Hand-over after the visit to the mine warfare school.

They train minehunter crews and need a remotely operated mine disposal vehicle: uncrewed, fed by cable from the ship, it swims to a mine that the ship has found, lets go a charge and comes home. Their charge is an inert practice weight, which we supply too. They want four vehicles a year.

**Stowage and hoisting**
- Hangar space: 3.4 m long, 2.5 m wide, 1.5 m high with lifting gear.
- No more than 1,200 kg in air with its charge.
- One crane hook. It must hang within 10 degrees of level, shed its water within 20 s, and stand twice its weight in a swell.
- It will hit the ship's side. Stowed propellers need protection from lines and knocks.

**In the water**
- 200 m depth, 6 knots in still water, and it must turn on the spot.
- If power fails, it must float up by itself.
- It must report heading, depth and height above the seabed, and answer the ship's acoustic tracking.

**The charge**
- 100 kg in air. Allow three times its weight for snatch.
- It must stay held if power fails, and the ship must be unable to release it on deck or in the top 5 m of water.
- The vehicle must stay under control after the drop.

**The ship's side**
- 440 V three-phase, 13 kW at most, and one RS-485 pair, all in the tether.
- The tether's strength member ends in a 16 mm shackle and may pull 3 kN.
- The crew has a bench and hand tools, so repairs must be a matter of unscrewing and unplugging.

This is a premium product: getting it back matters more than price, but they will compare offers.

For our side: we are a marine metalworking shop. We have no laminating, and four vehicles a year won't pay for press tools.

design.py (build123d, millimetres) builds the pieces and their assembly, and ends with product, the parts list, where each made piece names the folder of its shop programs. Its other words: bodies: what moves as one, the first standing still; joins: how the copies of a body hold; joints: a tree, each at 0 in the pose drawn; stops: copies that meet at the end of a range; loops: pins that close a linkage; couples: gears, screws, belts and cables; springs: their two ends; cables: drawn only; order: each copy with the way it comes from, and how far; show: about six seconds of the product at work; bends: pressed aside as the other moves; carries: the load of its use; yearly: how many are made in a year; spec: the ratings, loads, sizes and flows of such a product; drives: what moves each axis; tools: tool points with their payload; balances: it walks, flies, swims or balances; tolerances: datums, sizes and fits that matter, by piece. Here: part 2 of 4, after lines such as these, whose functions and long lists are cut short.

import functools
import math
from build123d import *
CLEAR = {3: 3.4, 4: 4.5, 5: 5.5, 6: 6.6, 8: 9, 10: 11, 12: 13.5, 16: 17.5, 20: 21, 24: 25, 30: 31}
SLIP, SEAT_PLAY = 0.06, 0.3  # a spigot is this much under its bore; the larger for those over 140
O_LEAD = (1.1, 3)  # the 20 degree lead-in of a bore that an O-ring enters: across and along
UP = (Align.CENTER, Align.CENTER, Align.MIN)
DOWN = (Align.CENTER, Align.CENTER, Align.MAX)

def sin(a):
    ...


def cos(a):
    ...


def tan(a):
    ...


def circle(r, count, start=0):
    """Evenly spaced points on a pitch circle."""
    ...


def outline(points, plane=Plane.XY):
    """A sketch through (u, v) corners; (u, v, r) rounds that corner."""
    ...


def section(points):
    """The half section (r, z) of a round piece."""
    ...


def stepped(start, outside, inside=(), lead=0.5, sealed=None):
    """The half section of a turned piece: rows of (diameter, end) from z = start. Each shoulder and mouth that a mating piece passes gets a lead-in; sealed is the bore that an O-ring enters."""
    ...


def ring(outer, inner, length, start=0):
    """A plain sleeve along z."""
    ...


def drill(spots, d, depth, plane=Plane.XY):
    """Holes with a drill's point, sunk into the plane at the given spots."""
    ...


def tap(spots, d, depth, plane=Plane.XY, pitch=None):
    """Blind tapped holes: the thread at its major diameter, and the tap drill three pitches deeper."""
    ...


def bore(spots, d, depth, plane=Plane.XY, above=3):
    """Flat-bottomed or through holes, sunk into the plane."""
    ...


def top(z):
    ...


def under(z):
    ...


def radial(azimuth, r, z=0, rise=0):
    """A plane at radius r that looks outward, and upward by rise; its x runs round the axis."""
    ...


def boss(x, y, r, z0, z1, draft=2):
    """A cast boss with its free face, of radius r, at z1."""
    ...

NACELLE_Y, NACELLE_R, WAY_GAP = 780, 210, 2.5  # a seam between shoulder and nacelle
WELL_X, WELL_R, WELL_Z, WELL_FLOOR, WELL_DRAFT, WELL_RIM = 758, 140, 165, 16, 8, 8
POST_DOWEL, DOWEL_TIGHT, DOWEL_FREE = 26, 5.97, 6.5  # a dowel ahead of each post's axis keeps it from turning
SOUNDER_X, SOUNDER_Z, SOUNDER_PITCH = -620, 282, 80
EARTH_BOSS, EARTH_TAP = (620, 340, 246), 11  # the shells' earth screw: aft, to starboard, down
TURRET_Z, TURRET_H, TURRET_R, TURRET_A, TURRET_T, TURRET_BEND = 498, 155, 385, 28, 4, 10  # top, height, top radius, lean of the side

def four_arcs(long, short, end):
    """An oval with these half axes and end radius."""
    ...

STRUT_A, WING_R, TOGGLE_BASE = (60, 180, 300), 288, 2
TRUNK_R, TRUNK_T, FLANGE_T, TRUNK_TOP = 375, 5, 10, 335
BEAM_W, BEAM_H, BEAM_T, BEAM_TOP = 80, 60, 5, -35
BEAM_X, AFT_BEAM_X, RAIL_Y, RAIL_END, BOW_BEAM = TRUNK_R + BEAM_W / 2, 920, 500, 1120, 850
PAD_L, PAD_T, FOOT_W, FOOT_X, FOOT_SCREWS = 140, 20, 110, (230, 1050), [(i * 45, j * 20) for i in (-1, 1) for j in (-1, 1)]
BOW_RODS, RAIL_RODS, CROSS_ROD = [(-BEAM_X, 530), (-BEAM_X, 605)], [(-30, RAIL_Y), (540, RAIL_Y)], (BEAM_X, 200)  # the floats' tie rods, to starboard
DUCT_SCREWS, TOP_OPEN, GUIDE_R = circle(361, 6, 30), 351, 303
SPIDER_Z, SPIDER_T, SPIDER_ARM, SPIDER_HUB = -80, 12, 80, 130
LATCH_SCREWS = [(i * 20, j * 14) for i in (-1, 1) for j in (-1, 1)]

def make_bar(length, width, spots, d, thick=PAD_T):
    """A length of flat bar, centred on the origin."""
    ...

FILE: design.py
BALLAST_D, BALLAST_H, BALLAST_SEAT, M12_WASHER = 120, 100, 88, (24, 13, 2.5)
TRIM_Y, TRIM_D, TRIM_T, TRIM_STUD, TRIM_GRIP = 420, 100, 28, 200, 18
TRIM_STACKS = [(x, side * TRIM_Y, count) for x, count in ((-BEAM_X, 3), (BEAM_X, 5)) for side in (-1, 1)]  # over the belly's corner ports; a stud takes six discs


def make_ballast_weight():
    with BuildPart() as weight:
        revolve(stepped(0, [(BALLAST_D, BALLAST_H)], [(CLEAR[12], BALLAST_SEAT), (30, BALLAST_H)], 0), Axis.Z)
    return weight.part


def make_trim_pad():
    return make_bar(BEAM_W - 10, BEAM_W - 10, [(0, 0)], 12)


def make_trim_weight():
    return ring(TRIM_D, CLEAR[12], TRIM_T)


def make_sounder():
    """Bought, potted; it looks down through a hole in the shell."""
    with BuildPart() as sounder:
        with BuildSketch():
            SlotOverall(SOUNDER_PITCH + 24, 40, rotation=90)
        extrude(amount=6)
        Cylinder(24, 50, align=UP)
        Cylinder(12, 16, align=DOWN)
        add(bore([(0, k * SOUNDER_PITCH / 2) for k in (-1, 1)], CLEAR[6], 7, top(6)), mode=Mode.SUBTRACT)
    return sounder.part


# ---------------------------------------------------------------- floats
# With its dummy the vehicle weighs 1,060 kg and displaces 0.7 per cent more (75 N). Both centres lie at x = 135, buoyancy 40 above mass,
# so it swims level, hangs within 6 degrees of level on its bridle, and rises 3 degrees at the bow when the dummy goes. The trim discs give 18 kg more or 36 less.
FLOAT_T, BROW_T, FORE_T, CROWN_T, FLOAT_CORNER, FLOAT_HOLE = 88, 35, 45, 60, 15, 20
KEEL_FLOAT_R, BOW_FLOAT_R, BROW_FLOAT_R, DECK_FLOAT_R, CROWN_FLOAT_R = 945, 1000, 950, 840, 650
POST_GAP_X, BAY_Y, SHOULDER_Y, MIDDLE_Y = (50, 140), 640, 615, 20  # the floats keep clear of lift posts, hatch bays, nacelles and the leads on the centre line
ROUND_CAN = [(-755, 430), (-695, 490)]  # past the electronics housing and its plugs
BOW_FLOAT = [(-726, BAY_Y), (-1010, 365), (-1010, 10), (ROUND_CAN[0][0], 10), *ROUND_CAN]
DECK_FLOAT_Z, DECK_T, ROD_DEPTH, ROD_SPARE, WASHER = BEAM_TOP + 2 * FLOAT_T, BROW_T + FORE_T, 24, 20, (50, 10.5, 2.5)
ROD_DROP = BEAM_H + FLOAT_T + ROD_SPARE  # a bow rod goes on through beam and keel float
ROUND_TRUNK, ROUND_WELLS = (0, 0, TRUNK_R + 25), [(x, 0, WELL_R + 40) for x in (-WELL_X, WELL_X)]


def make_float(radius, corners, rods=(), bites=(), thick=FLOAT_T):
    """A slab for starboard, cut from a disc by a polygon and by circles (x, y, r); turned over, it fits to port."""
    with BuildPart() as slab:
        with BuildSketch() as sketch:
            Circle(radius)
            add(outline(corners), mode=Mode.INTERSECT)
            for x, y, r in bites:
                with Locations((x, y)):
                    Circle(r, mode=Mode.SUBTRACT)
            fillet(sketch.vertices(), FLOAT_CORNER)
        extrude(amount=thick / 2, both=True)
        if rods:
            add(bore(rods, FLOAT_HOLE, thick + 1, top(thick / 2)), mode=Mode.SUBTRACT)
    return slab.part


def make_bow_float():
    flank = [(-420, ROUND_CAN[1][1]), (-420, 320), (POST_GAP_X[0], 320), (POST_GAP_X[0], 560), (-250, 560), (-300, BAY_Y)]
    return make_float(BOW_FLOAT_R, BOW_FLOAT + flank, [*BOW_RODS, RAIL_RODS[0]], [ROUND_TRUNK])


def make_nose_float():
    """It leaves a lane for the nacelles' cables ahead of the bow beam."""
    lane = -BEAM_X - BEAM_W
    return make_float(BOW_FLOAT_R, [*BOW_FLOAT, (lane, ROUND_CAN[1][1]), (lane, BAY_Y)], thick=BEAM_H)


def make_keel_float():
    return make_float(KEEL_FLOAT_R, [(-1000, 385), (ROUND_CAN[0][0], 385), *ROUND_CAN, (-305, ROUND_CAN[1][1]), (-305, 1000), (-1000, 1000)], BOW_RODS)


def fore_deck():
    return [(POST_GAP_X[0], MIDDLE_Y), (POST_GAP_X[0], SHOULDER_Y), (-220, SHOULDER_Y), (-310, 700), (-310, 1000), (-1000, 1000), (-1000, 100), (-WELL_X, 100), (-WELL_X, MIDDLE_Y)]


def aft_deck():
    return [(POST_GAP_X[1], MIDDLE_Y), (1000, MIDDLE_Y), (1000, SHOULDER_Y), (POST_GAP_X[1], SHOULDER_Y)]


def make_brow_float():
    return make_float(BROW_FLOAT_R, fore_deck(), [*BOW_RODS, RAIL_RODS[0]], [ROUND_TRUNK, ROUND_WELLS[0]], BROW_T)


def make_fore_float():
    return make_float(DECK_FLOAT_R, fore_deck(), [*BOW_RODS, RAIL_RODS[0]], [ROUND_TRUNK, ROUND_WELLS[0]], FORE_T)


def make_fore_crown_float():
    end = RAIL_RODS[0][0] - 35
    return make_float(CROWN_FLOAT_R, [(end, MIDDLE_Y), (end, 900), (-900, 900), (-900, MIDDLE_Y)], (), [ROUND_TRUNK, ROUND_WELLS[0], (*BOW_RODS[0], 60)], CROWN_T)


def make_aft_float():
    return make_float(DECK_FLOAT_R, aft_deck(), [RAIL_RODS[1], CROSS_ROD], [ROUND_TRUNK, ROUND_WELLS[1]], DECK_T)


def make_aft_crown_float():
    return make_float(CROWN_FLOAT_R, aft_deck(), (), [ROUND_TRUNK, ROUND_WELLS[1], (CROSS_ROD[0] - 35, CROSS_ROD[1] - 15, 80)], CROWN_T)


def rod_length(below):
    return below + 2 * FLOAT_T + DECK_T + ROD_SPARE


# ---------------------------------------------------------------- latch and dummy payload
# Heights are from the spider's top. The lug bears on the jaws by an arc about the pivots, so its load cannot turn the hooks.
# To open them under the dummy and its buffers (1,600 N, friction 0.3) and against the spring takes 1,700 N at the rod.
PIVOT_Y, PIVOT_Z, PIVOT_D, LINK_Y, LINK_L, LINK_T, PIN_D, STROKE = 36, 18, 12, 12, 30, 5, 8, 10
HOOK_T, JAW_Z, JAW_Y, JAW_H, JAW_A, HOOK_SHANK = 12, -42, 37, 14, 4, (13, 29)
PIN_PRESS, PIN_PLAY = 0.03, 0.1  # the pins are m6, which adds 0.01 to the press
LATCH_W, LATCH_L, LATCH_H, LATCH_SLOT, LATCH_ROOF = 56, 112, 88, 23, 58
ROD_D, ROD_HEAD, ROD_TARGET, SLEEVE_OD, SLEEVE_TOP = 16, 44, (62, 6), 22, 124
SPRING_OD, SPRING_WIRE, SPRING_FREE, SPRING_FIT = 36, 4.5, 64, 52
COLLAR_Z, COLLAR_T, ROD_THREAD = SLEEVE_TOP + STROKE, 12, 16
PILLARS, PILLAR_H = [(0, -46), (0, 46)], 96
# The switch looks down on the rim of the rod's head and lets go at a gap of 1.2, after 0.7 of the stroke; the jaws leave the lug at 2.8, and stand there if it is offered up short.
SWITCH_AT, SWITCH_GAP, SWITCH_L = (0, 27), 0.5, 45
ACTUATOR_D, ACTUATOR_H, ACTUATOR_FLANGE, RAM_D, RAM_L = 60, 115, 10, 22, 90
LUG_HEAD, LUG_NECK, LUG_A, DUMMY_TOP = (88, 14), 70, 7, -72
DUMMY_R, DUMMY_WALL, DUMMY_T, DUMMY_H, DUMMY_CORNER = 300, 7, 26, 340, 95  # DUMMY_T: under the lug
DUMMY_FOOT = (33, 122)  # the wall swells by so much over this height: the weight is low, and it lands upright
BUFFER_D, BUFFER_SQUEEZE, LUG_GUIDE = 40, 2, (20, CLEAR[8], 28)


def make_latch_body():
    with BuildPart() as body:
        Box(LATCH_W, LATCH_L, LATCH_H, align=UP)
        Box(LATCH_SLOT, LATCH_L, LATCH_ROOF, align=UP, mode=Mode.SUBTRACT)
        holes = bore([(0, 0)], SLEEVE_OD, LATCH_H - LATCH_ROOF + 1, top(LATCH_H)) + tap(LATCH_SCREWS, 8, 16, under(0))
        holes += bore([(k * PIVOT_Y, PIVOT_Z) for k in (-1, 1)], PIVOT_D - PIN_PRESS, LATCH_W + 1, radial(0, LATCH_W / 2))
        holes += tap(PILLARS, 8, 17, top(LATCH_H)) + bore([SWITCH_AT], 8, LATCH_H - LATCH_ROOF + 1, top(LATCH_H))
        add(holes, mode=Mode.SUBTRACT)
    return body.part


def make_latch_hook():
    """Its origin is the pivot; the jaw points to -x."""
    arm, tip, floor, (inner, outer) = LINK_Y - PIVOT_Y, JAW_Y - PIVOT_Y, JAW_Z - PIVOT_Z, HOOK_SHANK
    jaw = lambda x: floor / cos(JAW_A) + x * tan(JAW_A)
    with BuildPart() as hook:
        with BuildSketch():
            add(outline([(arm - 9, -9, 8), (-12, -9, 4), (inner, -24, 8), (inner, jaw(inner), 4), (tip, jaw(tip), 1), (tip, floor - 6, 2), (inner - 2, floor - JAW_H, 4), (outer, floor - JAW_H, 10), (outer, -14, 10), (12, 13, 10), (-12, 13, 10), (arm - 9, 8, 8)]))
            Circle((PIVOT_D + PIN_PLAY) / 2, mode=Mode.SUBTRACT)
            with Locations((arm, 0)):
                Circle((PIN_D + PIN_PLAY) / 2, mode=Mode.SUBTRACT)
        extrude(amount=HOOK_T)
    return hook.part


def make_latch_link():
    with BuildPart() as link:
        with BuildSketch():
            SlotCenterToCenter(LINK_L, 18)
            with GridLocations(LINK_L, 1, 2, 1):
                Circle((PIN_D - PIN_PRESS) / 2, mode=Mode.SUBTRACT)
        extrude(amount=LINK_T)
    return link.part


def make_hook_spacer():
    with BuildPart() as spacer:
        revolve(stepped(0, [(20, LINK_T + 0.3)], [(PIVOT_D + 0.5, LINK_T + 0.3)], 0.3), Axis.Z)
    return spacer.part


def latch_rod_section():
    length = COLLAR_Z - LATCH_ROOF
    return stepped(2 * (PIVOT_Z + LINK_L - LATCH_ROOF), [(ROD_HEAD, -ROD_TARGET[1]), (ROD_TARGET[0], 0), (ROD_D - 0.12, length), (12, length + COLLAR_T + ROD_THREAD)])


def make_latch_rod():
    """Its origin is at the top of its head, which stops on the sleeve."""
    pin = PIVOT_Z + LINK_L - LATCH_ROOF
    with BuildPart() as rod:
        revolve(latch_rod_section(), Axis.Z)
        with BuildSketch():
            with GridLocations(HOOK_T + 30, 1, 2, 1):
                Rectangle(30, 70)
        extrude(amount=2 * pin, mode=Mode.SUBTRACT)
        add(bore([(k * LINK_Y, pin) for k in (-1, 1)], PIN_D + PIN_PLAY, HOOK_T + 1, radial(0, HOOK_T / 2)), mode=Mode.SUBTRACT)
    return rod.part


def make_latch_sleeve():
    with BuildPart() as sleeve:
        revolve(stepped(LATCH_ROOF - LATCH_H, [(SLEEVE_OD + 0.06, 0), (25, SLEEVE_TOP - LATCH_H)], [(ROD_D, SLEEVE_TOP - LATCH_H)]), Axis.Z)
    return sleeve.part


def make_spring_collar():
    with BuildPart() as collar:
        revolve(stepped(0, [(25, LATCH_H + SPRING_FIT - COLLAR_Z), (42, COLLAR_T)], [(12.5, COLLAR_T)]), Axis.Z)
    return collar.part


def make_latch_spring():
    """Drawn as the sleeve that its coils fill; it presses with 280 N shut and 510 N open."""
    return ring(SPRING_OD, SPRING_OD - 2 * SPRING_WIRE, SPRING_FIT)


def make_latch_pillar():
    with BuildPart() as pillar:
        revolve(stepped(0, [(20, PILLAR_H)], [(CLEAR[8], PILLAR_H)]), Axis.Z)
    return pillar.part


def make_actuator_case():
    with BuildPart() as case:
        with BuildSketch():
            SlotOverall(LATCH_L + 8, ACTUATOR_D - 10, rotation=90)
        extrude(amount=ACTUATOR_FLANGE)
        Cylinder(ACTUATOR_D / 2, ACTUATOR_H, align=UP)
        add(bore(PILLARS, CLEAR[8], 11, top(ACTUATOR_FLANGE)) + bore([(0, 0)], RAM_D + 0.1, 60, under(0)), mode=Mode.SUBTRACT)
    return case.part


def make_actuator_ram():
    with BuildPart() as ram:
        revolve(stepped(0, [(RAM_D, RAM_L)], [(12, 22), (0, RAM_L)]), Axis.Z)
    return ram.part


def make_proximity_switch():
    """Its origin is on the sensing face."""
    with BuildPart() as switch:
        Cylinder(4, SWITCH_L, align=UP)
    return switch.part


def make_buffer():
    """Bought; drawn at its free length, into the dummy that it steadies."""
    with BuildPart() as buffer:
        Cone(BUFFER_D / 2, BUFFER_D / 2 - 6, -DUMMY_TOP - SPIDER_T + BUFFER_SQUEEZE, align=UP)
        Cylinder(5, SPIDER_T, align=DOWN)
    return buffer.part


def make_lug_guide():
    """Four of them keep the lug's head in the middle of the jaws."""
    with BuildPart() as guide:
        revolve(stepped(0, [LUG_GUIDE[::2]], [LUG_GUIDE[1:]], 1), Axis.Z)
    return guide.part


def lug_section():
    neck, r, high, reach = JAW_Z - DUMMY_TOP, LUG_HEAD[0] / 2, LUG_HEAD[1], PIVOT_Z - JAW_Z
    corner = PIVOT_Y + reach * tan(LUG_A / 2)
    stud = [(0, -DUMMY_T), (9.2, -DUMMY_T), (10, 0.8 - DUMMY_T), (10, -4), (8.8, -4), (8.8, 0)]
    return section([*stud, (LUG_NECK / 2, 0), (LUG_NECK / 2, neck), (corner, neck, reach), (r, neck + (r - corner) * tan(LUG_A)), (r, neck + high - 5), (r - 3, neck + high), (0, neck + high)])


def make_payload_lug():
    """The cross hole takes a tommy bar."""
    with BuildPart() as lug:
        revolve(lug_section(), Axis.Z)
        add(bore([(0, 0)], 10, LUG_NECK + 1, radial(0, LUG_NECK / 2, (JAW_Z - DUMMY_TOP) / 2)), mode=Mode.SUBTRACT)
    return lug.part


def dummy_form(inset, swell=0):
    r = lambda z: DUMMY_R - inset - z * tan(1.2)
    foot = [(r(0) - swell, 0), (r(DUMMY_FOOT[1]), DUMMY_FOOT[1])] if swell else [(r(0), 0)]
    with BuildPart() as form:
        revolve(section([(0, 0), *foot, (r(DUMMY_H - inset), DUMMY_H - inset, DUMMY_CORNER - inset), (0, DUMMY_H - inset)]), Axis.Z)
    return form.part


def make_dummy_filling():
    """Syntactic foam, poured into the upturned bell; its glass spheres bear the depth, so it needs no skin."""
    with BuildPart() as filling:
        add(dummy_form(DUMMY_WALL, DUMMY_FOOT[0]))
        add(boss(0, 0, 30, DUMMY_H, DUMMY_H - DUMMY_T, 45), mode=Mode.SUBTRACT)
    return filling.part


def make_dummy_payload():
    """An inert bell of cast iron. With its filling it is 100 kg in air but only 70 N in the sea. The vertical drive is stopped while it leaves the trunk."""
    with BuildPart() as dummy:
        add(dummy_form(0))
        add([make_dummy_filling(), *bore([(0, 0)], 20, DUMMY_T + 1, top(DUMMY_H))], mode=Mode.SUBTRACT)
    return dummy.part


# ---------------------------------------------------------------- propellers
# At the bollard a main propeller takes 37 to 46 N m at 1000 rpm and gives 0.9 to 1.4 kN; the vertical one takes 12 N m at 1200 rpm and gives about 290 N through the turret's holes.
PROP_PITCH, PROP_R, HUB_L, HUB_D, PROP_BORE, BLADE_Z, SHEAR_Z = 250, 197, 94, (84, 68), 28, 48, 81  # it comes out through the shroud's exit
MAIN_BLADE = [(26, 58, 15), (55, 62, 14), (95, 68, 11), (150, 72, 8), (204, 64, 5)]  # radius, chord, thickness
LIFT_PITCH_MM, LIFT_HUB_L, LIFT_HUB_D, LIFT_BORE, LIFT_BLADE_Z = 110, 56, (64, 60), 20, 20
LIFT_BLADE = [(20, 40, 12), (70, 42, 9), (140, 38, 6), (204, 30, 4)]
BLADE_ANGLES, BLADE_EDGE, HUB_TAPER, SHEAR_TIGHT, SHEAR_FREE = (30, 150, 270), 1, 20, 5.97, 6.1  # the shear pin is tight in the hub and free in the shaft


def blade_plane(r, pitch, blade_z):
    """The plane of a blade's section; its x runs along the chord."""
    lean = math.degrees(math.atan(pitch / (2 * math.pi * max(r, 40))))
    return Plane((r, 0, blade_z), x_dir=(0, cos(lean), sin(lean)), z_dir=(1, 0, 0))


def propeller(rows, pitch, hub, length, blade_z):
    """Blades of oval section on a hub that tapers beyond them; a negative pitch is left-handed."""
    with BuildPart() as blade:
        add(Solid.make_loft([blade_plane(r, pitch, blade_z) * four_arcs(chord / 2, thick / 2, BLADE_EDGE) for r, chord, thick in rows]))
        Cylinder(PROP_R, 400, rotation=(0, 0, 180), mode=Mode.INTERSECT)
    with BuildPart() as prop:
        revolve(Rot(0, 0, 90) * section([(0, 0), (hub[0] / 2, 0), (hub[0] / 2, length - HUB_TAPER), (hub[1] / 2, length), (0, length)]), Axis.Z)
        add([Rot(0, 0, a) * blade.part for a in BLADE_ANGLES])
    return prop.part


def main_propeller_casting(hand):
    return propeller(MAIN_BLADE, hand * PROP_PITCH, HUB_D, HUB_L, BLADE_Z)


def make_main_propeller(hand):
    with BuildPart() as prop:
        add(main_propeller_casting(hand))
        add(bore([(0, 0)], PROP_BORE, HUB_L + 1, top(HUB_L)) + bore([(0, 0)], SHEAR_TIGHT, 100, radial(0, 50, SHEAR_Z)), mode=Mode.SUBTRACT)
    return prop.part


def vertical_propeller_casting():
    return propeller(LIFT_BLADE, LIFT_PITCH_MM, LIFT_HUB_D, LIFT_HUB_L, LIFT_BLADE_Z)


def make_vertical_propeller():
    with BuildPart() as prop:
        add(vertical_propeller_casting())
        add(bore([(0, 0)], LIFT_BORE, LIFT_HUB_L + 1, top(LIFT_HUB_L)) + bore([(0, 0)], SHEAR_TIGHT, 100, radial(0, 50, LIFT_HUB_L - 10)), mode=Mode.SUBTRACT)
    return prop.part


# ---------------------------------------------------------------- vertical drive
# A seal on the duct's rim shuts the ring between trunk and coaming, so the jet cannot fall back into the hull. After the drop the drive holds 70 N of reserve and the dummy's 70 N with half its thrust.
DUCT_R, DUCT_T, DUCT_H, DUCT_BELL, DUCT_RIM = 200, 5, 115, 40, 392
DUCT_WAY_A, DUCT_WAY_D = 135, 26  # an open notch for the motor's cable and hose
DUCT_WAY = ((DUCT_RIM + 2) * cos(DUCT_WAY_A), (DUCT_RIM + 2) * sin(DUCT_WAY_A))
BULB_D, BULB_TAIL, BULB_GAP = 20, (16, 3), 3.2  # the coaming presses the bulb in by 4; the gap at the notch is in degrees
DUCT_TOP = TRUNK_TOP + DUCT_T
STRUT_T, MOUNT_R, MOUNT_Z, MOUNT_T, MOUNT_SCREWS = 12, 88, 349, 12, circle(50, 4, 45)
LIFT_MOTOR_D, LIFT_MOTOR_H, LIFT_PROP_Z = 130, 120, 232


def make_duct():
    with BuildPart() as duct:
        revolve(section([(DUCT_R, 0), (DUCT_R + DUCT_T, 0), (DUCT_R + DUCT_T, DUCT_H - DUCT_T, DUCT_BELL - DUCT_T), (DUCT_RIM, DUCT_H - DUCT_T), (DUCT_RIM, DUCT_H), (DUCT_R, DUCT_H, DUCT_BELL)]), Axis.Z)
        add(bore(DUCT_SCREWS, CLEAR[8], DUCT_T + 1, top(DUCT_H)) + bore([DUCT_WAY], DUCT_WAY_D, DUCT_T + 1, top(DUCT_H)), mode=Mode.SUBTRACT)
    return duct.part


def make_duct_seal():
    """Bought: a P section whose bulb floods from its open ends; drawn unpressed, without its hollow"""
    with BuildPart() as seal:
        with BuildSketch(Plane.XZ.rotated((0, 0, DUCT_WAY_A + BULB_GAP / 2))):
            with Locations((DUCT_RIM - 0.5, BULB_D / 2 + 1)):
                Circle(BULB_D / 2)
            with Locations((DUCT_RIM, 0)):
                Rectangle(*BULB_TAIL, align=(Align.MAX, Align.MIN))
        revolve(axis=Axis.Z, revolution_arc=360 - BULB_GAP)
    return seal.part


def make_strut():
    """x is the radius, y the height above the duct."""
    low, high = MOUNT_Z - DUCT_TOP, TURRET_Z - TURRET_T - DUCT_TOP
    with BuildPart() as strut:
        extrude(outline([(MOUNT_R, low), (240, low, 10), (250, 0), (325, 0), (WING_R + 16, high), (WING_R - 16, high), (255, 55, 30), (MOUNT_R + 14, low + 26, 10), (MOUNT_R, low + MOUNT_T)]), STRUT_T)
        add(tap([(0, 0)], 6, 14, Plane((WING_R, high, STRUT_T / 2), z_dir=(0, 1, 0))), mode=Mode.SUBTRACT)
    return strut.part


def make_motor_mount():
    with BuildPart() as mount:
        add(ring(2 * MOUNT_R, 60.4, MOUNT_T))
        add(bore(MOUNT_SCREWS, CLEAR[8], MOUNT_T + 1, top(MOUNT_T)), mode=Mode.SUBTRACT)
    return mount.part


def make_vertical_motor():
    with BuildPart() as case:
        revolve(stepped(-10, [(60, 0), (LIFT_MOTOR_D, LIFT_MOTOR_H)], [(25.1, 80), (0, LIFT_MOTOR_H)], 2), Axis.Z)
        add(tap(MOUNT_SCREWS, 8, 16, under(0)), mode=Mode.SUBTRACT)
    return case.part


def make_vertical_motor_shaft():
    """Its origin is at the propeller's lower face."""
    with BuildPart() as shaft:
        revolve(stepped(2, [(LIFT_BORE - 0.04, LIFT_HUB_L), (25, MOUNT_Z + MOUNT_T + 79.9 - LIFT_PROP_Z)]), Axis.Z)
        add(bore([(0, 0)], SHEAR_FREE, 40, radial(0, 20, LIFT_HUB_L - 10)), mode=Mode.SUBTRACT)
    return shaft.part


# ---------------------------------------------------------------- nacelles
# In a nacelle's frame z runs aft and x up; a name that ends in _X is a station along the vehicle.
# The tube is dry from its nose to a cap in the joint ring, which passes the inverter's 150 W to the sea; the tail cone floods, and cools the drive.
TUBE_X, TUBE_T, RING_X, JOINT_X = -58, 10, 1130, 1228
NOSE_FLAT, NOSE_DEPTH, NOSE_SOCKET = 25, 242, 16  # the socket takes the backing ring
BEVEL, PILOT_L, PILOT_PLAY, BACKING = 7, 15, 0.6, (30, 3)  # each girth weld has a V and a pilot or backing ring; the aft one is drawn as it is dressed, flush, and the fore one is left out
BAND_W, BAND_T, BAND_SPLIT, BAND_SEAT, BAND_BOLT = 51, 20, 0.3, 22, 17  # the gap at each end is in degrees
NECK_R, NECK_W, LIP_R, LIP_W, SPIGOT_R, SPIGOT_L = 190, 26, 198, 8, 178, 28
BIG_CORD, BIG_GROOVES, BIG_GROOVE_W = 5, (5, 17), 6.5
CONE_ARC, CONE_A, CONE_END, CONE_T, CONE_BORE, CONE_BORE_L = 430, 17.6, 1695, 8, 148, 24
CONE_X = JOINT_X - SPIGOT_L
LID_T, LID_LEDGE, LID_DOWEL_R = 30, 164, 169  # the nacelle's cap lies on a ledge, ahead of the cone's spigot
LID_X = CONE_X - 0.2 - LID_T
LEDGE_X, RING_BORE = 1150, 190  # the fore face of the ledge, and the radius of the neck ahead of it
LID_CONNECTOR, LID_EARTH = (115, 0), (0, -115)
TEST_PLUG_X, TEST_PLUG_L = 1070, 10  # flush in the top of the tube, for the vacuum test before a dive
CONE_TURN = (JOINT_X + NECK_W + CONE_ARC * sin(CONE_A), NACELLE_R - CONE_ARC * (1 - cos(CONE_A)))
CONE_SCREWS, CONE_PORTS = circle(82.5, 8, 22.5), [(1309, 0), (1620, 45), (1620, -45)]
PORT_D, CONE_DRAINS = 36, [(1309, 180 + a) for a in (-8, 8)]
DOWEL_R, GROOVE_W = 189, 2 * LIP_W + 0.3


def cone_r(x):
    if x < CONE_TURN[0]:
        return NACELLE_R - CONE_ARC + math.sqrt(CONE_ARC**2 - (x - JOINT_X - NECK_W) ** 2)
    return CONE_TURN[1] - (x - CONE_TURN[0]) * tan(CONE_A)


def cone_port(x, azimuth):
    """The cone's skin at a flood hole, in its own coordinates."""
    return radial(azimuth, cone_r(x), x - CONE_X, min(CONE_A, math.degrees(math.asin((x - JOINT_X - NECK_W) / CONE_ARC))))


def make_nacelle_tube():
    """Rolled; its seam, on +x, is ground to a V and welded from both sides, and lies at the bottom."""
    with BuildPart() as tube:
        add(ring(2 * NACELLE_R, 2 * (NACELLE_R - TUBE_T), RING_X - TUBE_X))
        add(bore([(0, 0)], 20, TUBE_T + 1, radial(180, NACELLE_R, TEST_PLUG_X - TUBE_X)), mode=Mode.SUBTRACT)
    return tube.part


def make_nacelle_nose():
    """All but a hemisphere, 30 MPa at 200 m; its origin is the middle of the flat, inside."""
    r, bend = NACELLE_R - TUBE_T, NACELLE_R - TUBE_T - NOSE_FLAT
    outside = [(0, -TUBE_T), (NACELLE_R, -TUBE_T, bend + TUBE_T), (NACELLE_R, NOSE_DEPTH - BEVEL), (NACELLE_R - BEVEL, NOSE_DEPTH)]
    with BuildPart() as nose:
        revolve(section([*outside, (r, NOSE_DEPTH), (r, 0, bend), (0, 0)]), Axis.Z)
        add(bore([(0, 0)], 2 * r + PILOT_PLAY, NOSE_SOCKET, top(NOSE_DEPTH)), mode=Mode.SUBTRACT)
        add(bore([(0, 0)], 20, TUBE_T + 1), mode=Mode.SUBTRACT)
    return nose.part


def make_backing_ring():
    """A rolled strip that is sprung against the tube's wall."""
    outside = 2 * (NACELLE_R - TUBE_T)
    return ring(outside, outside - 2 * BACKING[1], BACKING[0])


def make_joint_ring():
    """Finished before welding: its seam lies on a thin neck, 40 ahead of the O-rings' bore and beyond the stiff ledge."""
    length, ledge, pilot = JOINT_X - RING_X, LID_X - RING_X, NACELLE_R - TUBE_T - PILOT_PLAY / 2
    outside = [(pilot - 1, -PILOT_L), (pilot, 1 - PILOT_L), (pilot, 0), (NACELLE_R, 0), (NACELLE_R, length - NECK_W), (NECK_R, length - NECK_W), (NECK_R, length - LIP_W), (LIP_R, length - LIP_W), (LIP_R, length)]
    with BuildPart() as part:
        revolve(section([*outside, (SPIGOT_R + 1.5, length), (SPIGOT_R, length - 1.5), (SPIGOT_R, ledge), (LID_LEDGE, ledge), (LID_LEDGE, LEDGE_X - RING_X), (RING_BORE, LEDGE_X - RING_X), (RING_BORE, -PILOT_L)]), Axis.Z)
        add(drill([(DOWEL_R, 0)], DOWEL_FREE, 7, top(length)) + drill([(LID_DOWEL_R, 0)], DOWEL_FREE, 7, top(ledge)), mode=Mode.SUBTRACT)
    return part.part


def make_nacelle_cap():
    """85 MPa at 200 m. Its origin is on the dry face, which carries the inverter."""
    outside = 2 * SPIGOT_R - SEAT_PLAY
    grooves = [row for z in BIG_GROOVES for row in ((outside, z), (2 * SPIGOT_R - 8, z + BIG_GROOVE_W))]
    with BuildPart() as cap:
        revolve(stepped(0, [*grooves, (outside, LID_T)], lead=1), Axis.Z)
        holes = bore([LID_CONNECTOR], 20, LID_T + 1, top(LID_T)) + drill([(LID_DOWEL_R, 0)], DOWEL_TIGHT, 6, under(0))
        add(holes + tap(ears(INVERTER), 4, 9, under(0)) + tap([(LID_EARTH[0], -LID_EARTH[1])], 5, EARTH_TAP, under(0)), mode=Mode.SUBTRACT)
    return cap.part


def band_bolts():
    r = NACELLE_R + 0.4 - BAND_T / 2
    return [(k * r, j * BAND_BOLT) for k in (-1, 1) for j in (-1, 1)]


def make_band(upper):
    """Half of the clamp band; it arches over +x."""
    inner, plane = NACELLE_R + 0.4 - BAND_T, radial(0, BAND_SEAT)
    with BuildPart() as band:
        corners = [(inner, -BAND_W / 2), (inner + BAND_T, -BAND_W / 2), (inner + BAND_T, BAND_W / 2), (inner, BAND_W / 2), (inner, GROOVE_W / 2), (LIP_R, GROOVE_W / 2), (LIP_R, -GROOVE_W / 2), (inner, -GROOVE_W / 2)]
        revolve(Rot(0, 0, BAND_SPLIT - 90) * section(corners), Axis.Z, 180 - 2 * BAND_SPLIT)
        if upper:
            with BuildSketch(plane):
                with Locations([(u + math.copysign(10, u), v) for u, v in band_bolts()]):
                    SlotCenterToCenter(20, 12)
            extrude(amount=90, mode=Mode.SUBTRACT)
            add(bore(band_bolts(), CLEAR[6], BAND_SEAT + 1, plane), mode=Mode.SUBTRACT)
        else:
            add(tap(band_bolts(), 6, 17, radial(180, 0)), mode=Mode.SUBTRACT)
    return band.part


def cone_body(stock=0):
    """The tail cone's outside; with stock, as it is cast."""
    neck, lip = SPIGOT_L + NECK_W, SPIGOT_L + LIP_W
    spigot, end = SPIGOT_R - SEAT_PLAY / 2, CONE_END - CONE_X + stock
    front = [(spigot, 0), (spigot, SPIGOT_L), (LIP_R, SPIGOT_L), (LIP_R, lip), (NECK_R, lip), (NECK_R, neck), (NACELLE_R, neck)]
    if stock:
        front = [(spigot + stock, 0), (spigot + stock + 1, SPIGOT_L - stock), (LIP_R + stock, SPIGOT_L - stock), (LIP_R + stock + 1, neck - stock), (NACELLE_R - 0.1, neck - stock), (NACELLE_R, neck)]
    with BuildPart() as body:
        with BuildSketch(Plane.XZ):
            with BuildLine():
                Polyline((CONE_TURN[1], CONE_TURN[0] - CONE_X), (cone_r(CONE_END + stock), end), (0, end), (0, 0), *front)
                RadiusArc(front[-1], (CONE_TURN[1], CONE_TURN[0] - CONE_X), -CONE_ARC)
            make_face()
        revolve(axis=Axis.Z)
    return Rot(0, 0, 180) * body.part


def cone_room(stock=0, beyond=1):
    end, bore_r = CONE_END - CONE_X, CONE_BORE / 2 - stock
    skin = [(cone_r(x) - CONE_T / cos(CONE_A), x - CONE_X) for x in (1290, 1340, CONE_TURN[0], 1662)]
    with BuildPart() as room:
        revolve(section([(0, -beyond), (SPIGOT_R - 14, -beyond), (SPIGOT_R - 13, SPIGOT_L), (SPIGOT_R, SPIGOT_L + NECK_W + 4), *skin, *dict.fromkeys([(CONE_BORE / 2, end - CONE_BORE_L), (bore_r, end - CONE_BORE_L + stock)]), (bore_r, end + beyond), (0, end + beyond)]), Axis.Z)
    return room.part


def make_tail_cone():
    end = CONE_END - CONE_X
    with BuildPart() as cone:
        add(cone_body())
        add(cone_room(), mode=Mode.SUBTRACT)
        chamfer(cone.edges().group_by(Axis.Z)[-1].sort_by(SortBy.RADIUS)[0], 1.5)
        holes = tap(CONE_SCREWS, 6, 15, top(end)) + drill([(DOWEL_R, 0)], DOWEL_TIGHT, 6, under(SPIGOT_L))
        holes += [hole for port in CONE_PORTS + CONE_DRAINS for hole in bore([(0, 0)], PORT_D, 3 * CONE_T, cone_port(*port))]
        add(holes, mode=Mode.SUBTRACT)
    return cone.part


def make_screw_plug(d, length, head):
    """With a seal under its head."""
    with BuildPart() as plug:
        revolve(section([(0, -length), (d / 2, -length), (d / 2, 0), (head / 2, 0), (head / 2, 4), (0, 4)]), Axis.Z)
        with BuildSketch(top(4)):
            RegularPolygon(d / 4, 6, major_radius=False)
        extrude(amount=-6, mode=Mode.SUBTRACT)
    return plug.part


def make_taper_plug():
    """It seals in its thread; drawn without the taper"""
    with BuildPart() as plug:
        Cylinder(10, TEST_PLUG_L, align=DOWN)
        with BuildSketch():
            RegularPolygon(5, 6, major_radius=False)
        extrude(amount=-5, mode=Mode.SUBTRACT)
    return plug.part


# ---------------------------------------------------------------- fins, shroud and storage covers
# One root angle of each fin is welded to the cone; the other is bolted on after the fin, so no slot has to fit.
# Before a dive the tail covers are pulled off; each inlet cover slides out when its screw is eased by a turn.
SHROUD_X, SHROUD_L, SHROUD_R, SHROUD_A, SHROUD_T = 1895, 213, 205, 8, 5  # from its aft end
FIN_T, FIN_ROOT, FIN_APEX, FIN_TIP, FIN_EYE = 8, 1435, (1674, 313), (1894, 283), (1854, 254)
ROOT_X, ROOT_L, ROOT_W, ROOT_T, ROOT_BOLTS, ROOT_BOLT_H = 1515, 155, 25, 4, (-60, -20, 20, 60), 16
GUSSET_X, GUSSET_R, GUSSET_STAGGER = 1642, 165, 9  # the two covers at a fin have a tapped hole each
GUARD, GUARD_T = [(1468, 204, 8), (1547, 273, 30), (1662, 328, 25), (1922, 291, 18), (1914, 236, 12), (1811, 226, 8), (1784, 270, 8), (1665, 277, 15), (1581, 186, 10), (1512, 182, 10)], 24
PLATE_T, PLATE_HOLE, PLATE_HOLES, PLATE_CENTRE = 5, 88, circle(132, 4), 84
CHANNEL_W, CHANNEL_H, CHANNEL_T, SPOKE_R, ARM_L, ARM_GAP = 40, 20, 3, 95, 205, 0.5
CLIP_T, CLIP_W, CLIP_BEND, CLIP_SCREWS, CLIP_CATCH, CLIP_RAMP = 0.8, 28, 3.2, [(150, 0), (166, 0)], 2.5, 55
INLET_T, INLET_R = 3, (104, 228)
SHROUD_FRONT = SHROUD_X - SHROUD_L
INLET_X = SHROUD_FRONT - 4  # the inlet covers slide past the tips of the tail cover's clips
ARM_R = SHROUD_R - PLATE_T * tan(SHROUD_A) + ARM_GAP / cos(SHROUD_A)  # where spoke and arm meet
CLIP_KNEE = (SHROUD_L + PLATE_T) / cos(SHROUD_A) + 0.1 - (CHANNEL_T + ARM_GAP) / tan(CLIP_RAMP)
CLIP_START, CLIP_LEG = CLIP_SCREWS[0][0] - 10, (CHANNEL_T + ARM_GAP + CLIP_CATCH) / sin(CLIP_RAMP)
ROOT = Pos(ROOT_X, cone_r(ROOT_X)) * Rot(0, 0, -CONE_A)  # in a fin's plane


def shroud_r(x):
    return SHROUD_R + (SHROUD_X - x) * tan(SHROUD_A)


def make_shroud():
    """Its origin is at the aft end; z runs forward."""
    front = shroud_r(SHROUD_FRONT)
    with BuildPart() as shroud:
        revolve(section([(SHROUD_R - SHROUD_T / cos(SHROUD_A), 0), (SHROUD_R, 0), (front, SHROUD_L), (front - SHROUD_T * cos(SHROUD_A), SHROUD_L + SHROUD_T * sin(SHROUD_A))]), Axis.Z)
    return shroud.part


def fin_outline():
    """x is the station, y the radius."""
    step = SHROUD_FRONT - 1
    return outline([(FIN_ROOT, cone_r(FIN_ROOT) + 0.5), (step, cone_r(step) + 0.5), (step, shroud_r(step)), (FIN_TIP[0], shroud_r(FIN_TIP[0])), (*FIN_TIP, 22), (*FIN_APEX, 25), (FIN_ROOT + 4, cone_r(FIN_ROOT) + 14)])


def gusset_screw(hand):
    return (GUSSET_X, GUSSET_R + hand * GUSSET_STAGGER)


def make_fin():
    with BuildPart() as fin:
        extrude(fin_outline(), FIN_T)
        bolts = [tuple((ROOT * Pos(x, ROOT_BOLT_H)).position)[:2] for x in ROOT_BOLTS]
        for spots, d in ((bolts, CLEAR[6]), ([gusset_screw(hand) for hand in (-1, 1)], 6), ([FIN_EYE], 22)):
            add(bore(spots, d, FIN_T + 1, top(FIN_T)), mode=Mode.SUBTRACT)
    return fin.part


def make_root_angle():
    with BuildPart() as angle:
        extrude(outline([(0, 0), (ROOT_W, 0), (ROOT_W, ROOT_T), (ROOT_T, ROOT_T), (ROOT_T, ROOT_W), (0, ROOT_W)], Plane.YZ), ROOT_L / 2, both=True)
        add(bore([(x, ROOT_BOLT_H) for x in ROOT_BOLTS], CLEAR[6], ROOT_T + 1, top(ROOT_T)), mode=Mode.SUBTRACT)
    return angle.part


def guard_body():
    with BuildPart() as guard:
        extrude(outline(GUARD), GUARD_T / 2, both=True)
        fillet(guard.edges().filter_by(Plane.XY), 5)
    return guard.part

def make_fin_guard():
    with BuildPart() as guard:
        add(guard_body())
        extrude(fin_outline(), FIN_T / 2, both=True, mode=Mode.SUBTRACT)
    return guard.part


def make_tail_plate():
    with BuildPart() as plate:
        add(ring(2 * SHROUD_R - 2, PLATE_CENTRE, PLATE_T))
        add(bore(PLATE_HOLES, PLATE_HOLE, PLATE_T + 1, top(PLATE_T)), mode=Mode.SUBTRACT)
    return plate.part


def make_channel(length, taps=()):
    """Its back lies on z = 0; the end at x = 0 is mitred to its mate."""
    w, h, t = CHANNEL_W / 2, CHANNEL_H, CHANNEL_T
    with BuildPart() as channel:
        extrude(outline([(-w, 0), (w, 0), (w, h), (w - t, h), (w - t, t), (t - w, t), (t - w, h), (-w, h)], Plane.YZ.offset(-30)), length + 30)
        split(bisect_by=Plane((0, 0, 0), z_dir=(1, 0, tan(45 - SHROUD_A / 2))))
        if taps:
            add(bore(taps, 3, t + 1, top(t)), mode=Mode.SUBTRACT)
    return channel.part


def make_cover_spoke():
    return make_channel(ARM_R - SPOKE_R)


def make_cover_arm():
    return make_channel(ARM_L, CLIP_SCREWS)


def make_cover_clip():
    """A leaf whose ramp lies over the shroud's leading edge; four let go at about 130 N. In the arm's coordinates, from the top of its web."""
    x, z = CLIP_KNEE + CLIP_LEG * cos(CLIP_RAMP), -CLIP_LEG * sin(CLIP_RAMP)
    back = [(x + CLIP_T * sin(CLIP_RAMP), z + CLIP_T * cos(CLIP_RAMP)), (CLIP_KNEE + CLIP_T * tan(CLIP_RAMP / 2), CLIP_T, CLIP_BEND + CLIP_T), (CLIP_START, CLIP_T)]
    with BuildPart() as clip:
        extrude(outline([(CLIP_START, 0), (CLIP_KNEE, 0, CLIP_BEND), (x, z), *back], Plane.XZ), CLIP_W / 2, both=True)
        add(bore(CLIP_SCREWS, CLEAR[3], 2, top(CLIP_T)), mode=Mode.SUBTRACT)
    return clip.part


def inlet_flat():
    """The quadrant of an inlet cover, and its gusset as (radius, height)."""
    edge = FIN_T / 2 + 2 * INLET_T
    with BuildSketch() as quadrant:
        Circle(INLET_R[1])
        Circle(INLET_R[0], mode=Mode.SUBTRACT)
        with Locations((14, edge)):
            Rectangle(300, 300, align=Align.MIN, mode=Mode.INTERSECT)
    near, far = (math.sqrt(r * r - edge * edge) for r in INLET_R)
    return quadrant.face(), [(near, 2 * INLET_T), (far, 2 * INLET_T), (far, 20, 5), (GUSSET_R, 72, 10), (near, 20, 5)]


def gusset_slot(hand):
    """Open toward the cone."""
    x, r = gusset_screw(hand)
    with BuildSketch() as slot:
        with Locations((r - 40, INLET_X - x)):
            SlotCenterToCenter(80, CLEAR[6])
    return slot.face()


def make_inlet_cover(hand):
    quadrant, gusset = inlet_flat()
    y, t = FIN_T / 2, INLET_T
    with BuildPart() as cover:
        extrude(quadrant, t, (0, 0, 1))
        extrude(outline(gusset, Plane.XZ.offset(-y)), t, (0, 1, 0))
        with BuildSketch(Plane.YZ.offset(gusset[0][0])):
            with Locations((y + 2 * t, 2 * t)):
                Circle(2 * t)
                Circle(t, mode=Mode.SUBTRACT)
                Rectangle(3 * t, 3 * t, align=Align.MAX, mode=Mode.INTERSECT)
        extrude(amount=gusset[1][0] - gusset[0][0])
        extrude(Plane.XZ.offset(-y) * gusset_slot(hand), t, (0, 1, 0), mode=Mode.SUBTRACT)
        if hand < 0:
            mirror(about=Plane.XZ, mode=Mode.REPLACE)
    return cover.part


# ---------------------------------------------------------------- main drive
# One cartridge, put in from aft: compensator, resolver, frameless motor, planetary stage, propeller shaft, bearings and face seal.
# It is full of oil, 0.5 bar over the sea, so no seal bears the depth; the motor's 350 W go through the oil and its wetted housing, which runs 10 K over the water in the cone.
MODULE, SUN, PLANET, ANNULUS, BACKLASH = 1.5, 30, 24, 78, 0.12
ORBIT = MODULE * (SUN + PLANET) / 2
GEAR_X, GEAR_W, GEAR_OD, GEAR_PILOT, GEAR_RECESS, GEAR_SCREWS = 1565, 22, 146, 124, 8, circle(67.5, 6, 30)
MOTOR_X, MOTOR_OD, STATOR_OD, STATOR_ID, ROTOR_OD, ROTOR_ID, STACK_X, STACK_L, END_TURNS = 1396, 122, 106, 65.2, 64, 32, 1418, 110, 12
MOTOR_END, TAIL_X = GEAR_X - GEAR_RECESS, GEAR_X + GEAR_W + GEAR_RECESS
SHIELD_X, SHIELD_FLANGE, SHIELD_SCREWS, SHIELD_WAY, SHIELD_EARTH_WAY = 1366, 8, circle(57, 6, 30), (-37, 0), (-33, 19)
HOOD_X, HOOD_FLOOR, HOOD_BORE, HOOD_CONNECTOR, HOOD_COMPENSATOR, HOOD_EARTH = 1334, 18, 92, (-31, 0), (32, 0), (0, 38)  # the motor's cap
HOOD_END = MOTOR_X - SHIELD_FLANGE
OIL_CORD, OIL_GROOVE, OIL_LAND = 2, 2.6, 3.2
OIL_SEALS = {"hood": (HOOD_BORE, HOOD_END - OIL_LAND - OIL_GROOVE), "shield": (STATOR_OD, MOTOR_X + OIL_LAND),
             "motor": (GEAR_PILOT, MOTOR_END + OIL_LAND), "tail": (GEAR_PILOT, TAIL_X - OIL_LAND - OIL_GROOVE)}  # bore, and where the O-ring's groove begins
MOTOR_BEARINGS, RESOLVER_X, RESOLVER_L = (1389, 1543), 1367, 16
SHAFT_X, CARRIER_X, CARRIER_T, FLOAT_X, PAIR_X, LOCKNUT_X = 1596, 1588, 12, 1630, 1680, 1714
FLANGE_L, SEAL_X, SEAL_OD, SEAL_SCREWS, FACE_SEAL_X, LOCKNUT_L = 12, 1725, 120, circle(49, 6, 30), 1748, 11
PROP_X, NUT_L, SMALL_CORD, OIL_X = 1774, 44, 4, 1737.5
OIL_SEAT, OIL_SPOT, OIL_WAY, OIL_WASHER = 58.5, 22, 5, (16, 10.7, 1.5)  # the oil plug's spot face: from the axis, and across; its bonded seal
NUT_THREAD, NUT_PIN_Z = (3, 28), 22  # a spring pin locks the hub nut
PIN_OD, PIN_HOLE, NEEDLE_OD, NEEDLE_W, PLANET_BORE = 11.995, 11.97, 18, 16, 17.985  # HK1216: pin h6, bore N6
KEY_SUN, KEY_CARRIER = (6, 18), (8, 22)  # DIN 6885


def teeth(count, backlash, inner=False):
    """An involute outline with a tooth on +x; for an annulus, the outline of its hole."""
    pitch, base = MODULE * count / 2, MODULE * count / 2 * cos(20)
    tip, root = (pitch + 1.25 * MODULE, pitch - 0.9 * MODULE) if inner else (pitch + MODULE, pitch - 1.25 * MODULE)
    roll = lambda r: math.degrees(math.tan(math.acos(min(1, base / r))) - math.acos(min(1, base / r)))
    half = lambda r: math.degrees((math.pi * MODULE / 2 - backlash) / 2 / pitch) + roll(pitch) - roll(r)
    start = max(root, base)
    radii = [start, (start + tip) / 2, tip]
    edges = []
    for k in range(count):
        at = lambda r, a, k=k: (r * cos(360 * k / count + a), r * sin(360 * k / count + a))
        for way in (-1, 1):
            edges.append(Edge.make_three_point_arc(*(at(r, way * half(r)) for r in radii)))
            if root < start:
                edges.append(Edge.make_line(at(root, way * half(root)), at(start, way * half(start))))
        edges += [Edge.make_three_point_arc(at(tip, -half(tip)), at(tip, 0), at(tip, half(tip))), Edge.make_line(at(root, half(root)), at(root, 360 / count - half(root)))]
    face = Face(Wire(edges))
    return face if face.normal_at().Z > 0 else -face


def keyway(d, key, z):
    """The seat of a parallel key in a shaft, facing +x."""
    width, length = key
    with BuildPart() as seat:
        with BuildSketch(radial(0, d / 2 - width / 2 - 0.5, z)):
            SlotOverall(length, width, rotation=90)
        extrude(amount=width + 1)
    return seat.part


def make_key(key):
    with BuildPart() as part:
        with BuildSketch():
            SlotOverall(key[1], key[0], rotation=90)
        extrude(amount=min(key[0], 7))
    return part.part


def key_top(d, key):
    return d / 2 - key[0] / 2 - 0.5 + min(key[0], 7) + 0.3


def make_sun_gear():
    with BuildPart() as gear:
        extrude(teeth(SUN, BACKLASH), GEAR_W)
        Cylinder(10, GEAR_W, align=UP, mode=Mode.SUBTRACT)
        Box(key_top(20, KEY_SUN), KEY_SUN[0], GEAR_W, align=(Align.MIN, Align.CENTER, Align.MIN), mode=Mode.SUBTRACT)
    return gear.part


def make_planet_gear():
    with BuildPart() as gear:
        extrude(teeth(PLANET, BACKLASH), NEEDLE_W)
        Cylinder(PLANET_BORE / 2, NEEDLE_W, align=UP, mode=Mode.SUBTRACT)
    return gear.part


def ring_gear_blank(hole):
    length, r = TAIL_X - MOTOR_END, GEAR_PILOT / 2
    half = [(hole / 2, GEAR_RECESS), (r, GEAR_RECESS), (r, O_LEAD[1]), (r + O_LEAD[0], 0), (GEAR_OD / 2, 0)]
    return section(half + [(u, length - z) for u, z in half[::-1]])


def make_ring_gear():
    with BuildPart() as gear:
        revolve(ring_gear_blank(100), Axis.Z)
        extrude(Rot(0, 0, 180 / ANNULUS) * teeth(ANNULUS, -BACKLASH, True), 40, mode=Mode.SUBTRACT)
        add(bore(GEAR_SCREWS, CLEAR[5], 40, top(TAIL_X - MOTOR_END)), mode=Mode.SUBTRACT)
    return gear.part


def make_planet_pin():
    """Case hardened and ground: the needles run on it. Its origin is at the carrier's face."""
    with BuildPart() as pin:
        revolve(stepped(-NEEDLE_W - 4.4, [(22, -NEEDLE_W - 1.4), (PIN_OD, CARRIER_T)], lead=0.4), Axis.Z)
    return pin.part


def make_carrier():
    length = FLOAT_X - CARRIER_X
    with BuildPart() as carrier:
        revolve(stepped(0, [(104, CARRIER_T), (58, CARRIER_T + 8), (44, length)], [(44, CARRIER_T), (30, length)]), Axis.Z)
        Box(key_top(30, KEY_CARRIER), KEY_CARRIER[0], length, align=(Align.MIN, Align.CENTER, Align.MIN), mode=Mode.SUBTRACT)
        add(bore(circle(ORBIT, 3), PIN_HOLE, CARRIER_T + 1, top(CARRIER_T)), mode=Mode.SUBTRACT)
    return carrier.part


def stations(origin, rows):
    return [(d, x - origin) for d, x in rows]


def sealed_spigot(name, end):
    """The rows of a spigot with its O-ring's groove."""
    d, x = OIL_SEALS[name]
    return [(d - SLIP, x), (d - 1.5 * OIL_CORD, x + OIL_GROOVE), (d - SLIP, end)]


def make_oil_seal(name):
    return make_o_ring(OIL_SEALS[name][0] - 1.5 * OIL_CORD, OIL_CORD)


def make_motor_housing():
    front, aft = MOTOR_BEARINGS
    outside = [(MOTOR_OD, MOTOR_END - 12), (GEAR_OD, MOTOR_END), *sealed_spigot("motor", GEAR_X - 0.5)]
    inside = [(STATOR_OD, STACK_X + STACK_L), (98, aft), (52, aft + 15), (45, GEAR_X - 0.5)]
    with BuildPart() as housing:
        revolve(stepped(0, stations(MOTOR_X, outside), stations(MOTOR_X, inside), sealed=STATOR_OD), Axis.Z)
        add(bore(GEAR_SCREWS, CLEAR[5], 13, top(MOTOR_END - MOTOR_X)) + tap(SHIELD_SCREWS, 4, 11, under(0)), mode=Mode.SUBTRACT)
    return housing.part


def make_end_shield():
    end = MOTOR_BEARINGS[0] + 15
    outside = [(62, HOOD_END - SHIELD_FLANGE), *sealed_spigot("hood", HOOD_END), (MOTOR_OD, MOTOR_X), *sealed_spigot("shield", end)]
    inside = [(52, RESOLVER_X + RESOLVER_L), (44, MOTOR_BEARINGS[0] - 2), (52, end)]
    with BuildPart() as shield:
        revolve(stepped(0, stations(SHIELD_X, outside), stations(SHIELD_X, inside)), Axis.Z)
        ways = [hole for spot, d in ((SHIELD_WAY, 9), (SHIELD_EARTH_WAY, 5)) for hole in bore([spot], d, 3 * SHIELD_FLANGE + 1, top(end - SHIELD_X))]
        add(bore(SHIELD_SCREWS, CLEAR[4], SHIELD_FLANGE + 1, top(MOTOR_X - SHIELD_X)) + ways, mode=Mode.SUBTRACT)
    return shield.part


def make_motor_cap():
    """The leads of motor and resolver meet their connector under it, and the earth leads their screw."""
    outside, inside = [(104, HOOD_END - SHIELD_FLANGE), (MOTOR_OD, HOOD_END)], [(0, HOOD_X + HOOD_FLOOR), (HOOD_BORE, HOOD_END)]
    with BuildPart() as cap:
        revolve(stepped(0, stations(HOOD_X, outside), stations(HOOD_X, inside), sealed=HOOD_BORE), Axis.Z)
        holes = bore([HOOD_CONNECTOR], 20, HOOD_FLOOR + 1, under(0)) + bore([HOOD_COMPENSATOR], 10, HOOD_FLOOR + 1, under(0)) + tap([HOOD_EARTH], 5, EARTH_TAP, top(HOOD_FLOOR))
        add(holes + bore(SHIELD_SCREWS, CLEAR[4], SHIELD_FLANGE + 1, top(HOOD_END - HOOD_X)), mode=Mode.SUBTRACT)
    return cap.part


def make_rotor_shaft():
    front, aft = MOTOR_BEARINGS
    end = GEAR_X + GEAR_W
    rows = [(15, RESOLVER_X + RESOLVER_L), (25.01, front + 15), (ROTOR_ID - 0.05, STACK_X + STACK_L), (40, aft - 5), (32, aft), (25.01, GEAR_X), (19.98, end), (19, end + 1.3), (19.98, end + 4)]
    with BuildPart() as shaft:
        revolve(stepped(0, stations(SHIELD_X, rows)), Axis.Z)
        add(keyway(20, KEY_SUN, GEAR_X + GEAR_W / 2 - SHIELD_X), mode=Mode.SUBTRACT)
    return shaft.part


def make_stator():
    with BuildPart() as stator:
        revolve(stepped(-END_TURNS, [(96, 0), (STATOR_OD - 0.04, STACK_L), (96, STACK_L + END_TURNS)], [(68, 0), (STATOR_ID, STACK_L), (68, STACK_L + END_TURNS)], 0), Axis.Z)
    return stator.part


def make_tail_housing():
    outside = [*sealed_spigot("tail", TAIL_X), (GEAR_OD, TAIL_X + 21), (92, 1660), (CONE_BORE - SEAT_PLAY, CONE_END), (180, CONE_END + FLANGE_L), (SEAL_OD, SEAL_X)]
    inside = [(110, CARRIER_X + CARRIER_T + 2), (62, PAIR_X - 20), (65, PAIR_X), (72, SEAL_X)]
    with BuildPart() as housing:
        revolve(stepped(0.5 - GEAR_RECESS, stations(TAIL_X, outside), stations(TAIL_X, inside), sealed=72), Axis.Z)
        face = top(SEAL_X - TAIL_X)
        holes = tap(GEAR_SCREWS, 5, 15, under(0)) + tap(SEAL_SCREWS, 6, 15, face) + bore(CONE_SCREWS, CLEAR[6], FLANGE_L + 1, top(CONE_END + FLANGE_L - TAIL_X))
        add(holes, mode=Mode.SUBTRACT)
    return housing.part


def make_seal_cover():
    """The drive is pumped empty and filled through the valve on top."""
    outside = [(72 - SLIP, LOCKNUT_X + 3), (68, LOCKNUT_X + 6.15), (72 - SLIP, SEAL_X), (SEAL_OD, FACE_SEAL_X + 2), (86, PROP_X - 2)]
    inside = [(60, LOCKNUT_X + LOCKNUT_L + 4), (44, FACE_SEAL_X), (48, FACE_SEAL_X + 8), (52, PROP_X - 2)]
    with BuildPart() as cover:
        revolve(stepped(LOCKNUT_X - SEAL_X, stations(SEAL_X, outside), stations(SEAL_X, inside)), Axis.Z)
        face = top(FACE_SEAL_X + 2 - SEAL_X)
        holes = bore(SEAL_SCREWS, CLEAR[6], 26, face) + bore(SEAL_SCREWS, 11, 7, face)
        seat = radial(0, OIL_SEAT, OIL_X - SEAL_X)
        holes += bore([(0, 0)], OIL_SPOT, 0, seat) + tap([(0, 0)], 10, 10, seat, 1) + bore([(0, 0)], OIL_WAY, 40, seat)
        add(holes, mode=Mode.SUBTRACT)
    return cover.part


def make_oil_plug():
    """Bought: a coupling whose check valve only the filling hose opens, under a sealed cap; drawn in one piece"""
    with BuildPart() as plug:
        revolve(stepped(-8.5, [(10, 0), (14, 12), (19, 28)]), Axis.Z)
        with BuildSketch():
            RegularPolygon(8.5, 6, major_radius=False)
        extrude(amount=7)
    return plug.part


def make_propeller_shaft():
    hub = CARRIER_X + CARRIER_T
    rows = [(29.98, hub - 1.5), (28.6, hub), (29.98, FLOAT_X), (35.01, FLOAT_X + 14), (42, PAIR_X), (35.01, LOCKNUT_X - 4), (32.6, LOCKNUT_X - 1), (35, LOCKNUT_X + LOCKNUT_L + 2), (32, PROP_X),
            (PROP_BORE - 0.03, PROP_X + HUB_L - 1), (9.4, PROP_X + HUB_L + NUT_THREAD[0]), (12, PROP_X + HUB_L + NUT_THREAD[1])]
    with BuildPart() as shaft:
        revolve(stepped(0, stations(SHAFT_X, rows)), Axis.Z)
        pins = [hole for d, z in ((SHEAR_FREE, SHEAR_Z), (3, HUB_L + NUT_PIN_Z)) for hole in bore([(0, 0)], d, 40, radial(0, 20, PROP_X + z - SHAFT_X))]
        add([keyway(30, KEY_CARRIER, (hub + FLOAT_X) / 2 - SHAFT_X), *pins], mode=Mode.SUBTRACT)
    return shaft.part


def hub_nut_section():
    with BuildSketch(Plane.XZ) as sketch:
        with BuildLine():
            flank = Line((HUB_D[1] / 2, 0), (HUB_D[1] / 2 - 3, 18))
            crown = TangentArc(flank @ 1, (6, NUT_L), tangent=flank % 1)
            Polyline(crown @ 1, (0, NUT_L), (0, 0), flank @ 0)
        make_face()
    return sketch.sketch.face()


def make_hub_nut():
    with BuildPart() as nut:
        revolve(hub_nut_section(), Axis.Z)
        add(tap([(0, 0)], 12, NUT_THREAD[1] + 3, under(0)) + bore([(0, 0)], 3, 80, radial(0, 40, NUT_PIN_Z)), mode=Mode.SUBTRACT)
    return nut.part


# ---------------------------------------------------------------- electronics housing and junction box
# In a housing's frame z runs to starboard, from the middle of its length; y is up.
CAN_D, CAN_T, CAN_L, BOX_L = 240, 10, 640, 240
CAN_X = BEAM_X - BEAM_W / 2 + FOOT_W + CAN_D / 2
CAN_FEET = (-200, 200)
COLLAR_D, COLLAR_L, CAP_T, CAP_SPIGOT, CAP_GROOVES, CAP_SCREWS = 270, 30, 22, 22, (4, 13), circle(123, 8, 22.5)
COLLAR_SOCKET, CONNECTOR_L, CONNECTOR_THREAD = 30, 60, 10
PLUG_SIZES = {"feed": 36, "nacelle": 32, "motor": 28, "latch": 22, "sensor": 16}  # over the sleeve: no plug goes into the socket of another service
CAP_PORTS, BOX_PORTS, TRAY_SCREWS = circle(76, 9, 20), circle(70, 6, 90), [(-25, -30), (25, -30)]
PORT_USE = dict(zip(("compass", "vertical", "port", "starboard", "vacuum", "latch", "feed", "depth", "arming"), CAP_PORTS))
BOX_USE = dict(zip(("responder", "transponder", "tether", "feed", "sounder", "vacuum"), BOX_PORTS))
CAN_FACE = CAN_L / 2 + COLLAR_L - CAP_SPIGOT
BOX_FACE = BOX_L / 2 + COLLAR_L - CAP_SPIGOT
TRAY_T, TRAY_BEND, TRAY_W, TRAY_L, TRAY_FLANGE = 6, 9, 130, 628, (80, 42)
TONGUE_W, TONGUE_L, SHOE_T = 80, 20, 8
SHOE_SCREWS = [(k * 25, TRAY_L + SHOE_T + 3.7) for k in (-1, 1)]  # their heads keep the shoe on its tongue
INVERTER, FUSES, CONTACTOR, SUPPLY, TERMINALS = (100, 140, 72), (72, 50, 55), (45, 60, 70), (100, 110, 60), (30, 30, 110)  # across, along, high
DISTRIBUTOR = (*INVERTER[:2], 50)
DISTRIBUTOR_Y, INVERTER_Y, FUSES_Y, CONTACTOR_Y, SUPPLY_Y, BOARD_Y = 195, 545, 130, 225, 330, (445, 550)  # from the cap
BOARD, BOARD_HOLES, BOARD_LIFT, SPACER_STUD = (110, 90, 1.6), [(i * 50, j * 40) for i in (-1, 1) for j in (-1, 1)], 10, 5
DRIVER_PLUGS = {"supply": (0, -32), "latch": (32, -32), "coil": (-30, -32), "link": (10, 33), "outlets": (-33, 32), "depth": (-14, 32), "arming": (36, 32)}
COMMAND_PLUGS = {"link": (1, -33), "tether": (32, -33), "bus": (-30, -33), "leak": (25, 33)}
EAR, EAR_T, LEAK_PROBE = 10, 2.5, (16, 6, -98)  # the probe: across, thick, height on the cap
FAN, FAN_T, FAN_Y, FAN_WAY = 60, 25, -66, 56  # it carries the rack's 65 W to the tube's wall
FAN_SCREWS = [(i * 25, j * 25) for i in (-1, 1) for j in (-1, 1)]
EARTH_X, EARTH_REACH, EARTH_H, EARTH_T = 95, 10, 14, 1


def make_can_tube(length):
    return ring(CAN_D, CAN_D - 2 * CAN_T, length)


def collar_section():
    """Finished before welding: its long socket stops on the tube's end, and keeps the fillet weld 40 from the O-rings."""
    socket, r = (CAN_D + PILOT_PLAY) / 2, CAN_D / 2 - CAN_T
    mouth = [(r + O_LEAD[0], COLLAR_L), (r, COLLAR_L - O_LEAD[1])]
    return section([(socket + 1, -COLLAR_SOCKET), (COLLAR_D / 2, -COLLAR_SOCKET), (COLLAR_D / 2, COLLAR_L), *mouth, (r, 0), (socket, 0), (socket, 1 - COLLAR_SOCKET)])


def make_can_collar():
    with BuildPart() as collar:
        revolve(collar_section(), Axis.Z)
        add(tap(CAP_SCREWS, 8, 16, top(COLLAR_L)), mode=Mode.SUBTRACT)
    return collar.part


def make_can_cap(ports=(), bonded=False):
    """Its origin is on the inner face; a bonded cap has an earth screw outside too."""
    bore_d = CAN_D - 2 * CAN_T
    grooves = [row for z in CAP_GROOVES for row in ((bore_d - SEAT_PLAY, z), (bore_d - 6.4, z + 5))]
    with BuildPart() as cap:
        revolve(stepped(0, [*grooves, (bore_d - SEAT_PLAY, CAP_SPIGOT), (COLLAR_D, CAP_SPIGOT + CAP_T)], lead=1), Axis.Z)
        face = top(CAP_SPIGOT + CAP_T)
        holes = bore(CAP_SCREWS, CLEAR[8], CAP_T + 1, face)
        if ports:
            holes += bore(ports, 20, CAP_SPIGOT + CAP_T + 1, face) + tap([(x, -y) for x, y in TRAY_SCREWS], 6, 12, under(0)) + tap([(EARTH_X, 0)], 5, EARTH_TAP, under(0))
        if bonded:
            holes += tap([(EARTH_X, 0)], 5, EARTH_TAP, face)
        add(holes, mode=Mode.SUBTRACT)
    return cap.part


def ears(size):
    return [(0, k * (size[1] + EAR) / 2) for k in (-1, 1)]


def tray_taps():
    """Where the units above and below are screwed on."""
    above = [(0, y + v) for y in (DISTRIBUTOR_Y, INVERTER_Y) for _, v in ears(INVERTER)]
    below = [(k * (size[0] + EAR) / 2, y) for y, size in ((FUSES_Y, FUSES), (CONTACTOR_Y, CONTACTOR), (SUPPLY_Y, SUPPLY)) for k in (-1, 1)]
    return above, below


def tray_edge():
    """One side of the tray, from the flange to the tongue."""
    return [(TRAY_FLANGE[0] / 2, 30), (TRAY_W / 2, 80), (TRAY_W / 2, TRAY_L, 6), (TONGUE_W / 2, TRAY_L), (TONGUE_W / 2, TRAY_L + TONGUE_L, 4)]
